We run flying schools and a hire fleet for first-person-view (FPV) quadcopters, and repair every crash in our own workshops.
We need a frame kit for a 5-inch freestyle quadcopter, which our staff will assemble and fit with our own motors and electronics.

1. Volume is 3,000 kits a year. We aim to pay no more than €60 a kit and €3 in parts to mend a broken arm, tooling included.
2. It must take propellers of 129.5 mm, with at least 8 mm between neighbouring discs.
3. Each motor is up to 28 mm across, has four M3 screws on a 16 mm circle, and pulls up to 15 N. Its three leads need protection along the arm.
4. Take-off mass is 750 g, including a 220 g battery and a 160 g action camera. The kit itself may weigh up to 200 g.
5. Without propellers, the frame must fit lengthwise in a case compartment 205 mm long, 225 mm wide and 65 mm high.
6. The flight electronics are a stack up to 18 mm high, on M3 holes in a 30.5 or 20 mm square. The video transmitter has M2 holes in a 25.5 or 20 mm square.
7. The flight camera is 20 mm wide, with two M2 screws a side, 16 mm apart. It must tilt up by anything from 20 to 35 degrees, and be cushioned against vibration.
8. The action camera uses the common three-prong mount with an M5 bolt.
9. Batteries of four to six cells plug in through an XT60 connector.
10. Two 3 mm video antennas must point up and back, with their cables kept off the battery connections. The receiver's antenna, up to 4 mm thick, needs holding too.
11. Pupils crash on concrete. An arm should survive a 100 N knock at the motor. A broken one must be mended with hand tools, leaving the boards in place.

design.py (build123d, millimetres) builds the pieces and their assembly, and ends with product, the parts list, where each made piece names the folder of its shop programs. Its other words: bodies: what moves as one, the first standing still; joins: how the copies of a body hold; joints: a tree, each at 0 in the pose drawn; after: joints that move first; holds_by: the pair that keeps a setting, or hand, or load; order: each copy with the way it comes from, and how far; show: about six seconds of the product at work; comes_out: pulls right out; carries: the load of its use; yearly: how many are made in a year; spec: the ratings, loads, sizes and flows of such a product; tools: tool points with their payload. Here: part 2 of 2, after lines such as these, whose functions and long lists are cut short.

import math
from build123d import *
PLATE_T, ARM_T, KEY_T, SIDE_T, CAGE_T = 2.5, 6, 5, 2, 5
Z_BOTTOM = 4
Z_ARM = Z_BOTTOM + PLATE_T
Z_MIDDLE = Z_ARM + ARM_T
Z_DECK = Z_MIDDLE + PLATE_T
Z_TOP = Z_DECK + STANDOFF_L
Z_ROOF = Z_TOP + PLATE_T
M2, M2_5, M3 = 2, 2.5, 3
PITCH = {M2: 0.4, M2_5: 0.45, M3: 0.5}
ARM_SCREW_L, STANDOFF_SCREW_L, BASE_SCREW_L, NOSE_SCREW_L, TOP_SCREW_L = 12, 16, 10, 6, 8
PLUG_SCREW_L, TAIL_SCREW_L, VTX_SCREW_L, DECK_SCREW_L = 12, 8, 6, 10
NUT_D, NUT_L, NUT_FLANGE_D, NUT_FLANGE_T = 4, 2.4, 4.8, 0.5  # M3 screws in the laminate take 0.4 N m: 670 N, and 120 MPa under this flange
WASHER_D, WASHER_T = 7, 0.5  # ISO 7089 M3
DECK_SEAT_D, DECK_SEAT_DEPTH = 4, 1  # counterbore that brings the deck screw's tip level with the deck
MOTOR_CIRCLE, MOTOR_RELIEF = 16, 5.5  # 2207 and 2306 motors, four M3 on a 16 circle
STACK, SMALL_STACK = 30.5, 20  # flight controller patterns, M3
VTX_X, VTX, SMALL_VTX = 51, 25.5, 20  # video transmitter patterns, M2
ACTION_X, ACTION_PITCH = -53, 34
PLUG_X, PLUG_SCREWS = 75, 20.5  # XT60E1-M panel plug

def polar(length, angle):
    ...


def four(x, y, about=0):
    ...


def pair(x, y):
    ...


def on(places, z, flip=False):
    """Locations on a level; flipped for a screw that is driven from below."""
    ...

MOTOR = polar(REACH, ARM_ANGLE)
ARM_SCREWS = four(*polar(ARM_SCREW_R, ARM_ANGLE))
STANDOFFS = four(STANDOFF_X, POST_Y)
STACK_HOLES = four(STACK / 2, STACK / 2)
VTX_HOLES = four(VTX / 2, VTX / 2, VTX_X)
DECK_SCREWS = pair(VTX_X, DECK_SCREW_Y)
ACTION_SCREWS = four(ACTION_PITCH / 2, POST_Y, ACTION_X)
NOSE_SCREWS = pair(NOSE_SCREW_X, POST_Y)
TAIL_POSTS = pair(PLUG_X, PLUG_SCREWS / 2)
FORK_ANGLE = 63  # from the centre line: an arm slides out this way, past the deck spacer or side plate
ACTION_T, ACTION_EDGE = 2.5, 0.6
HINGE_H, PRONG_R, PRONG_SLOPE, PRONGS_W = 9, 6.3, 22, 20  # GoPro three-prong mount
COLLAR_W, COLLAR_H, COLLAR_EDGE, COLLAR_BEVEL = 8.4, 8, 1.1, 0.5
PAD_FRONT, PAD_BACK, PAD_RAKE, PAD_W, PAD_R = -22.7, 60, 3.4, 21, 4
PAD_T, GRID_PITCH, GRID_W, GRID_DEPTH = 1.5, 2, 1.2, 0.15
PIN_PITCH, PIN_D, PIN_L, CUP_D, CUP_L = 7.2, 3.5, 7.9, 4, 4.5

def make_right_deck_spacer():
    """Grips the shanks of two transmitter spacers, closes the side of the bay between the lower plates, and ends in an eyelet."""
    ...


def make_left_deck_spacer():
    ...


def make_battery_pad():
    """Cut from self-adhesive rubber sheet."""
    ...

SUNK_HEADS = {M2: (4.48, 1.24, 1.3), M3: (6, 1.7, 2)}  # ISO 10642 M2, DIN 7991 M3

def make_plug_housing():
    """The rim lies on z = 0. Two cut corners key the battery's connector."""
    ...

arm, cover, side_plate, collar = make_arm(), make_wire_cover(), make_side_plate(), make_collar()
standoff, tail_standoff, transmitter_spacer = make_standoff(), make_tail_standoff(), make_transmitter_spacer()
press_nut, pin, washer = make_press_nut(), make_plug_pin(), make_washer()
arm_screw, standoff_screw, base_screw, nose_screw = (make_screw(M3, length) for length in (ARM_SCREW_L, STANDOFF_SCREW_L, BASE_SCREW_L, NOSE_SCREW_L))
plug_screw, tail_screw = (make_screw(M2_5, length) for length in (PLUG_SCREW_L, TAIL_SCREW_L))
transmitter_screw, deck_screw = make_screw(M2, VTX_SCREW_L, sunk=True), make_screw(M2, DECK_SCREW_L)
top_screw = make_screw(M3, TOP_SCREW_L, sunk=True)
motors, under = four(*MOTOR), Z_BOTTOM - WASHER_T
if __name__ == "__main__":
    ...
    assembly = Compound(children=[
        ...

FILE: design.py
        Pos(0, 0, 0) * make_left_deck_spacer(),  # Left deck spacer-1
        Pos(0, 0, 0) * make_right_deck_spacer(),  # Right deck spacer-1
        *[place * collar for place in on(STANDOFFS, Z_TOP - COLLAR_H)],  # Collar
        Pos(0, 0, Z_ROOF) * make_battery_pad(),  # Battery pad-1
        *[place * Rot(0, 0, 30) * standoff for place in on(STANDOFFS, Z_DECK)],  # Standoff
        *[place * tail_standoff for place in on(TAIL_POSTS, Z_DECK)],  # Tail standoff
        *[place * transmitter_spacer for place in on(VTX_HOLES, Z_DECK)],  # Transmitter spacer
        Pos(PLUG_X, 0, Z_ROOF) * make_plug_housing(),  # XT60 housing-1
        *[place * pin for place in on(pair(PLUG_X, PIN_PITCH / 2), Z_ROOF)],  # XT60 pin
        *[place * press_nut for place in on(ARM_SCREWS + STACK_HOLES, Z_DECK)],  # Press nut
        *[place * washer for place in on(ARM_SCREWS, under) + on(ACTION_SCREWS, Z_ROOF + ACTION_T)],  # Washer
        *[place * arm_screw for place in on(ARM_SCREWS, under, True)],  # Arm screw, thread lock
        *[place * standoff_screw for place in on(STANDOFFS, Z_BOTTOM, True)],  # Standoff screw, thread lock
        *[place * top_screw for place in on(STANDOFFS, Z_ROOF)],  # Top screw, thread lock
        *[place * base_screw for place in on(ACTION_SCREWS, Z_ROOF + ACTION_T + WASHER_T)],  # Base screw, thread lock
        *[place * nose_screw for place in on(NOSE_SCREWS, Z_BOTTOM, True)],  # Nose screw, thread lock
        *[place * plug_screw for place in on(TAIL_POSTS, Z_ROOF)],  # Plug screw, thread lock
        *[place * tail_screw for place in on(TAIL_POSTS, Z_MIDDLE, True)],  # Tail screw, thread lock
        *[place * transmitter_screw for place in on(VTX_HOLES, Z_BOTTOM, True)],  # Transmitter screw, thread lock
        *[place * deck_screw for place in on(DECK_SCREWS, Z_BOTTOM + DECK_SEAT_DEPTH, True)],  # Deck screw
    ])


def copies(name, *numbers):
    return [f"{name}-{n}" for n in numbers]


def made(folder, material, finish):
    return {"folder": folder, "material": material, "finish": finish}


def bright(name):
    return {"bought": name, "finish": "nickel"}


LAMINATE = ("phenolic laminate", "#2b2b2d plastic")
TPU = ("TPU", "#d4e82a plastic")
ANODISED = "#303032 anodised"
XT60 = "XT60E1-M panel plug 30 A"
UP, DOWN = [0, 0, 1], [0, 0, -1]
ALL = (1, 2, 3, 4)
GUARDS = ["Arm guard-1", "Mirrored arm guard-1", "Arm guard-2", "Mirrored arm guard-2"]
GUARD_WAY = 35  # degrees from the centre line, along which a guard is pushed on


def outward(angle, k):
    """The direction at that angle from the centre line, in the quarter of arm k."""
    return [*four(*polar(1, angle))[k], 0]


def unscrews(name, place, length):
    return {"name": name, "type": "screw", "on": "frame", "moves": name, "at": [*place, Z_BOTTOM], "axis": DOWN, "pitch": PITCH[M3],
            "range": [0, 360 * length / PITCH[M3]], "comes_out": True, "lifted": True}


def turns_out(screws):
    return {joint["name"]: joint["range"][1] for joint in screws}


# The kit has no motors and no driven axis. Its one movement is the change of a broken arm: two screws out, and the arm slides free.
ARMS = [f"{corner} arm" for corner in ("rear right", "rear left", "front left", "front right")]
ARM_FIXINGS = [[unscrews(f"{arm} screw", ARM_SCREWS[k], ARM_SCREW_L), unscrews(f"{arm} standoff screw", STANDOFFS[k], STANDOFF_SCREW_L)] for k, arm in enumerate(ARMS)]
UNSCREWED = turns_out(sum(ARM_FIXINGS, []))
ARM_TRAVEL = 40
THRUST, TAKE_OFF_KG, BATTERY_KG, ACTION_CAMERA_KG = 15, 0.75, 0.22, 0.16

product = {
    "name": "FPV freestyle quadcopter frame kit, 5 inch",
    "yearly": 3000,
    "pieces": {
        "Bottom plate": made("bottom_plate", *LAMINATE),
        "Middle plate": made("middle_plate", *LAMINATE),
        "Top plate": made("top_plate", *LAMINATE),
        "Arm": made("arm", "glass-epoxy laminate", LAMINATE[1]),  # a 100 N knock gives 90 MPa, too much for phenolic
        "Key": made("key", *LAMINATE),
        "Side plate": made("side_plate", *LAMINATE),
        "Left camera plate": made("left_camera_plate", "aluminium 7075-T6", ANODISED),
        "Right camera plate": made("right_camera_plate", "aluminium 7075-T6", ANODISED),
        "Left camera insert": made("left_camera_insert", "silicone", "#d8d8d8 plastic"),
        "Right camera insert": made("right_camera_insert", "silicone", "#d8d8d8 plastic"),
        "Arm guard": made("arm_guard", *TPU),
        "Mirrored arm guard": made("mirrored_arm_guard", *TPU),
        "Nose bumper": made("nose_bumper", *TPU),
        "Action camera base": made("action_camera_base", *TPU),
        "Antenna mount": made("antenna_mount", *TPU),
        "Left deck spacer": made("left_deck_spacer", *TPU),
        "Right deck spacer": made("right_deck_spacer", *TPU),
        "Collar": made("collar", *TPU),
        "Battery pad": made("battery_pad", "rubber", "#b4b4b8 plastic"),
        "Wire cover": made("wire_cover", "PC", "#77757a plastic"),  # smoked and half clear
        "Standoff": made("standoff", "aluminium 6061-T6", ANODISED),
        "Tail standoff": made("tail_standoff", "aluminium 6061-T6", ANODISED),
        "Transmitter spacer": made("transmitter_spacer", "aluminium 6061-T6", "aluminium"),
        "XT60 housing": {"bought": XT60, "material": "PA6", "finish": "black plastic", "grams": 1.8},
        "XT60 pin": {"bought": XT60, "material": "brass", "finish": "gold", "grams": 1.2},
        "Press nut": {"bought": "knurled flange press nut M3 for 2.5 laminate", "material": "stainless steel 304", "finish": "stainless steel", "grams": 0.15,
                      "threads": [{"male": False, "d": M3, "pitch": PITCH[M3], "from": [0, 0, NUT_FLANGE_T], "to": [0, 0, -NUT_L]}]},
        "Washer": bright("ISO7089 M3"),
        "Arm screw, thread lock": bright(f"ISO7380 M3x{ARM_SCREW_L}"),
        "Standoff screw, thread lock": bright(f"ISO7380 M3x{STANDOFF_SCREW_L}"),
        "Top screw, thread lock": {"bought": f"DIN7991 M3x{TOP_SCREW_L} countersunk socket screw", "material": "steel", "finish": "#6a6a6c paint", "grams": 0.5,
                                   "threads": [{"male": True, "d": M3, "pitch": PITCH[M3], "from": [0, 0, -SUNK_HEADS[M3][1]], "to": [0, 0, -TOP_SCREW_L]}]},
        "Base screw, thread lock": bright(f"ISO7380 M3x{BASE_SCREW_L}"),  # snug on their washers and the TPU; the nose screws clamp the cage hard
        "Nose screw, thread lock": bright(f"ISO7380 M3x{NOSE_SCREW_L}"),
        "Plug screw, thread lock": bright(f"ISO7380 M2.5x{PLUG_SCREW_L}"),
        "Tail screw, thread lock": bright(f"ISO7380 M2.5x{TAIL_SCREW_L}"),
        "Transmitter screw, thread lock": bright(f"ISO10642 M2x{VTX_SCREW_L}"),
        "Deck screw": {"bought": f"thread-forming screw for plastics 2 x {DECK_SCREW_L}, button head", "material": "steel", "finish": "nickel", "grams": 0.25,
                       "threads": [{"male": True, "d": M2, "pitch": -0.9, "from": [0, 0, 0], "to": [0, 0, -DECK_SCREW_L]}]},
    },
    # The camera's tilt (18 to 40 degrees in the paired slots) and the action camera's hinge (42 each way) move only the buyer's cameras, so they are no joints here.
    "bodies": {
        "frame": ["Bottom plate-1"],
        **{arm: [f"Arm-{n}", GUARDS[n - 1], f"Wire cover-{n}"] for n, arm in zip(ALL, ARMS)},
        **{f"{arm} screw": [f"Arm screw, thread lock-{n}", f"Washer-{n}"] for n, arm in zip(ALL, ARMS)},  # the washer is loose on its screw
        **{f"{arm} standoff screw": [f"Standoff screw, thread lock-{n}"] for n, arm in zip(ALL, ARMS)},
    },
    "joints": [
        *sum(ARM_FIXINGS, []),
        *[{"name": arm, "type": "slide", "on": "frame", "moves": arm, "at": [*STACK_HOLES[k], Z_ARM + ARM_T / 2], "axis": outward(FORK_ANGLE, k), "range": [0, ARM_TRAVEL],
           "after": turns_out(ARM_FIXINGS[k]), "comes_out": True, "holds_by": ["Middle plate-1", f"Arm-{k + 1}"]} for k, arm in enumerate(ARMS)],
    ],
    "joins": [
        *[[nut, "Middle plate-1", "press"] for nut in copies("Press nut", *range(1, 9))],
        *[[f"Transmitter spacer-{n}", "Middle plate-1", "press"] for n in ALL],
        *[[f"{side} deck spacer-1", f"Transmitter spacer-{n}", "press"] for side, n in (("Right", 1), ("Left", 2), ("Left", 3), ("Right", 4))],
        *[[f"{side} camera insert-1", f"{side} camera plate-1", "press"] for side in ("Left", "Right")],
        *[[f"Collar-{n}", f"Standoff-{n}", "press"] for n in ALL],
        *[[f"Wire cover-{n}", f"Arm-{n}", "glue"] for n in ALL],  # double-sided tape
        *[[GUARDS[n - 1], f"Arm-{n}", "snap"] for n in ALL],  # in flight two of the buyer's motor screws hold it too
        ["Key-1", "Bottom plate-1", "rests"],  # trapped by the four forks and the middle plate, with 1 mm of float
        ["Battery pad-1", "Top plate-1", "glue"],  # its own adhesive back
    ],
    "order": [  # the kit is sold in pieces, with only the nuts and transmitter spacers pressed in: this is the buyer's order
        {"put": ["Bottom plate-1"]},
        {"put": copies("Standoff screw, thread lock", *ALL), "from": DOWN, "travel": 20},  # they stand on the bench, and are the pins that locate arms and deck
        *[{"put": [f"Arm-{n}"], "from": UP, "travel": 20} for n in ALL],
        {"put": ["Key-1"], "from": UP, "travel": 10},
        {"group": "deck", "steps": [{"put": ["Middle plate-1"]},
                                    {"put": copies("Press nut", *range(1, 9)) + copies("Transmitter spacer", *ALL), "from": UP, "travel": 10},
                                    {"put": ["Left deck spacer-1", "Right deck spacer-1"], "from": DOWN, "travel": 10}]},
        {"put": ["@deck"], "from": UP, "travel": 20},
        {"put": copies("Standoff", *ALL), "from": UP, "travel": 10},  # these close the stack, which can then be turned over
        {"put": copies("Washer", *ALL), "from": DOWN, "travel": 3},
        {"put": copies("Arm screw, thread lock", *ALL) + copies("Transmitter screw, thread lock", *ALL) + copies("Deck screw", 1, 2), "from": DOWN, "travel": 15},
        {"put": copies("Tail standoff", 1, 2), "from": UP, "travel": 10},
        {"put": copies("Tail screw, thread lock", 1, 2), "from": DOWN, "travel": 20},
        {"put": ["Nose bumper-1"], "from": [-1, 0, 0], "travel": 20},
        {"put": copies("Side plate", 1, 2), "from": UP, "travel": 35},
        *[step for side, way in (("Left", 1), ("Right", -1)) for step in (
            {"group": f"{side} cage", "steps": [{"put": [f"{side} camera plate-1"]}, {"put": [f"{side} camera insert-1"], "from": [0, way, 0], "travel": 5}]},
            {"put": [f"@{side} cage"], "from": UP, "travel": 35})],
        {"put": copies("Nose screw, thread lock", 1, 2), "from": DOWN, "travel": 10},
        {"put": copies("Collar", *ALL) + ["Antenna mount-1"], "from": UP, "travel": 25},
        {"put": ["XT60 housing-1", "XT60 pin-1", "XT60 pin-2"], "from": UP, "travel": 20},
        {"put": ["Top plate-1"], "from": UP, "travel": 10},
        {"put": copies("Top screw, thread lock", *ALL) + copies("Plug screw, thread lock", 1, 2), "from": UP, "travel": 15},
        {"put": ["Action camera base-1", "Battery pad-1"], "from": UP, "travel": 10},
        {"put": copies("Washer", 5, 6, 7, 8), "from": UP, "travel": 10},
        {"put": copies("Base screw, thread lock", *ALL), "from": UP, "travel": 15},
        {"put": copies("Wire cover", *ALL), "from": UP, "travel": 10},
        *[{"put": [GUARDS[k]], "from": outward(GUARD_WAY, k), "travel": 30} for k in range(4)],
    ],
    "show": [{"move": UNSCREWED, "seconds": 1.5}, {"move": dict.fromkeys(ARMS, ARM_TRAVEL), "seconds": 1.5},
             {"move": dict.fromkeys(ARMS, 0), "seconds": 1.5}, {"move": dict.fromkeys(UNSCREWED, 0), "seconds": 1.5}],
    # Electrics: only the XT60 plug, 25.2 V and 30 A. Its solder cups are bare; the buyer adds the leads, boards and motors.
    # The battery leads (12 AWG, 4.5 across) bend at R13.5 from the cups through the deck's notch, run forward in the bay, where they are tied, and rise through the deck window.
    "carries": [{"on": [copy], "newtons": round(4 * THRUST * kg / TAKE_OFF_KG)} for copy, kg in (("Battery pad-1", BATTERY_KG), ("Action camera base-1", ACTION_CAMERA_KG))],
    "tools": [{"on": "Battery pad-1", "at": [(PAD_FRONT + PAD_BACK) / 2, 0, Z_ROOF + PAD_T], "payload_kg": BATTERY_KG},
              {"on": "Action camera base-1", "at": [ACTION_X, 0, Z_ROOF + HINGE_H], "payload_kg": ACTION_CAMERA_KG}],
    "spec": {"grams": 192.4, "size": [182, 204, 55],
             "loads": [{"on": f"Arm-{k + 1}", "newtons": THRUST, "way": UP, "at": [*motor, Z_MIDDLE]} for k, motor in enumerate(four(*MOTOR))],
             "mates": [["Middle plate-1", f"holes {STACK}"], ["Middle plate-1", f"holes {VTX}"], ["Middle plate-1", f"holes {SMALL_STACK}"], ["Arm-1", f"PCD {MOTOR_CIRCLE}"]]},
}
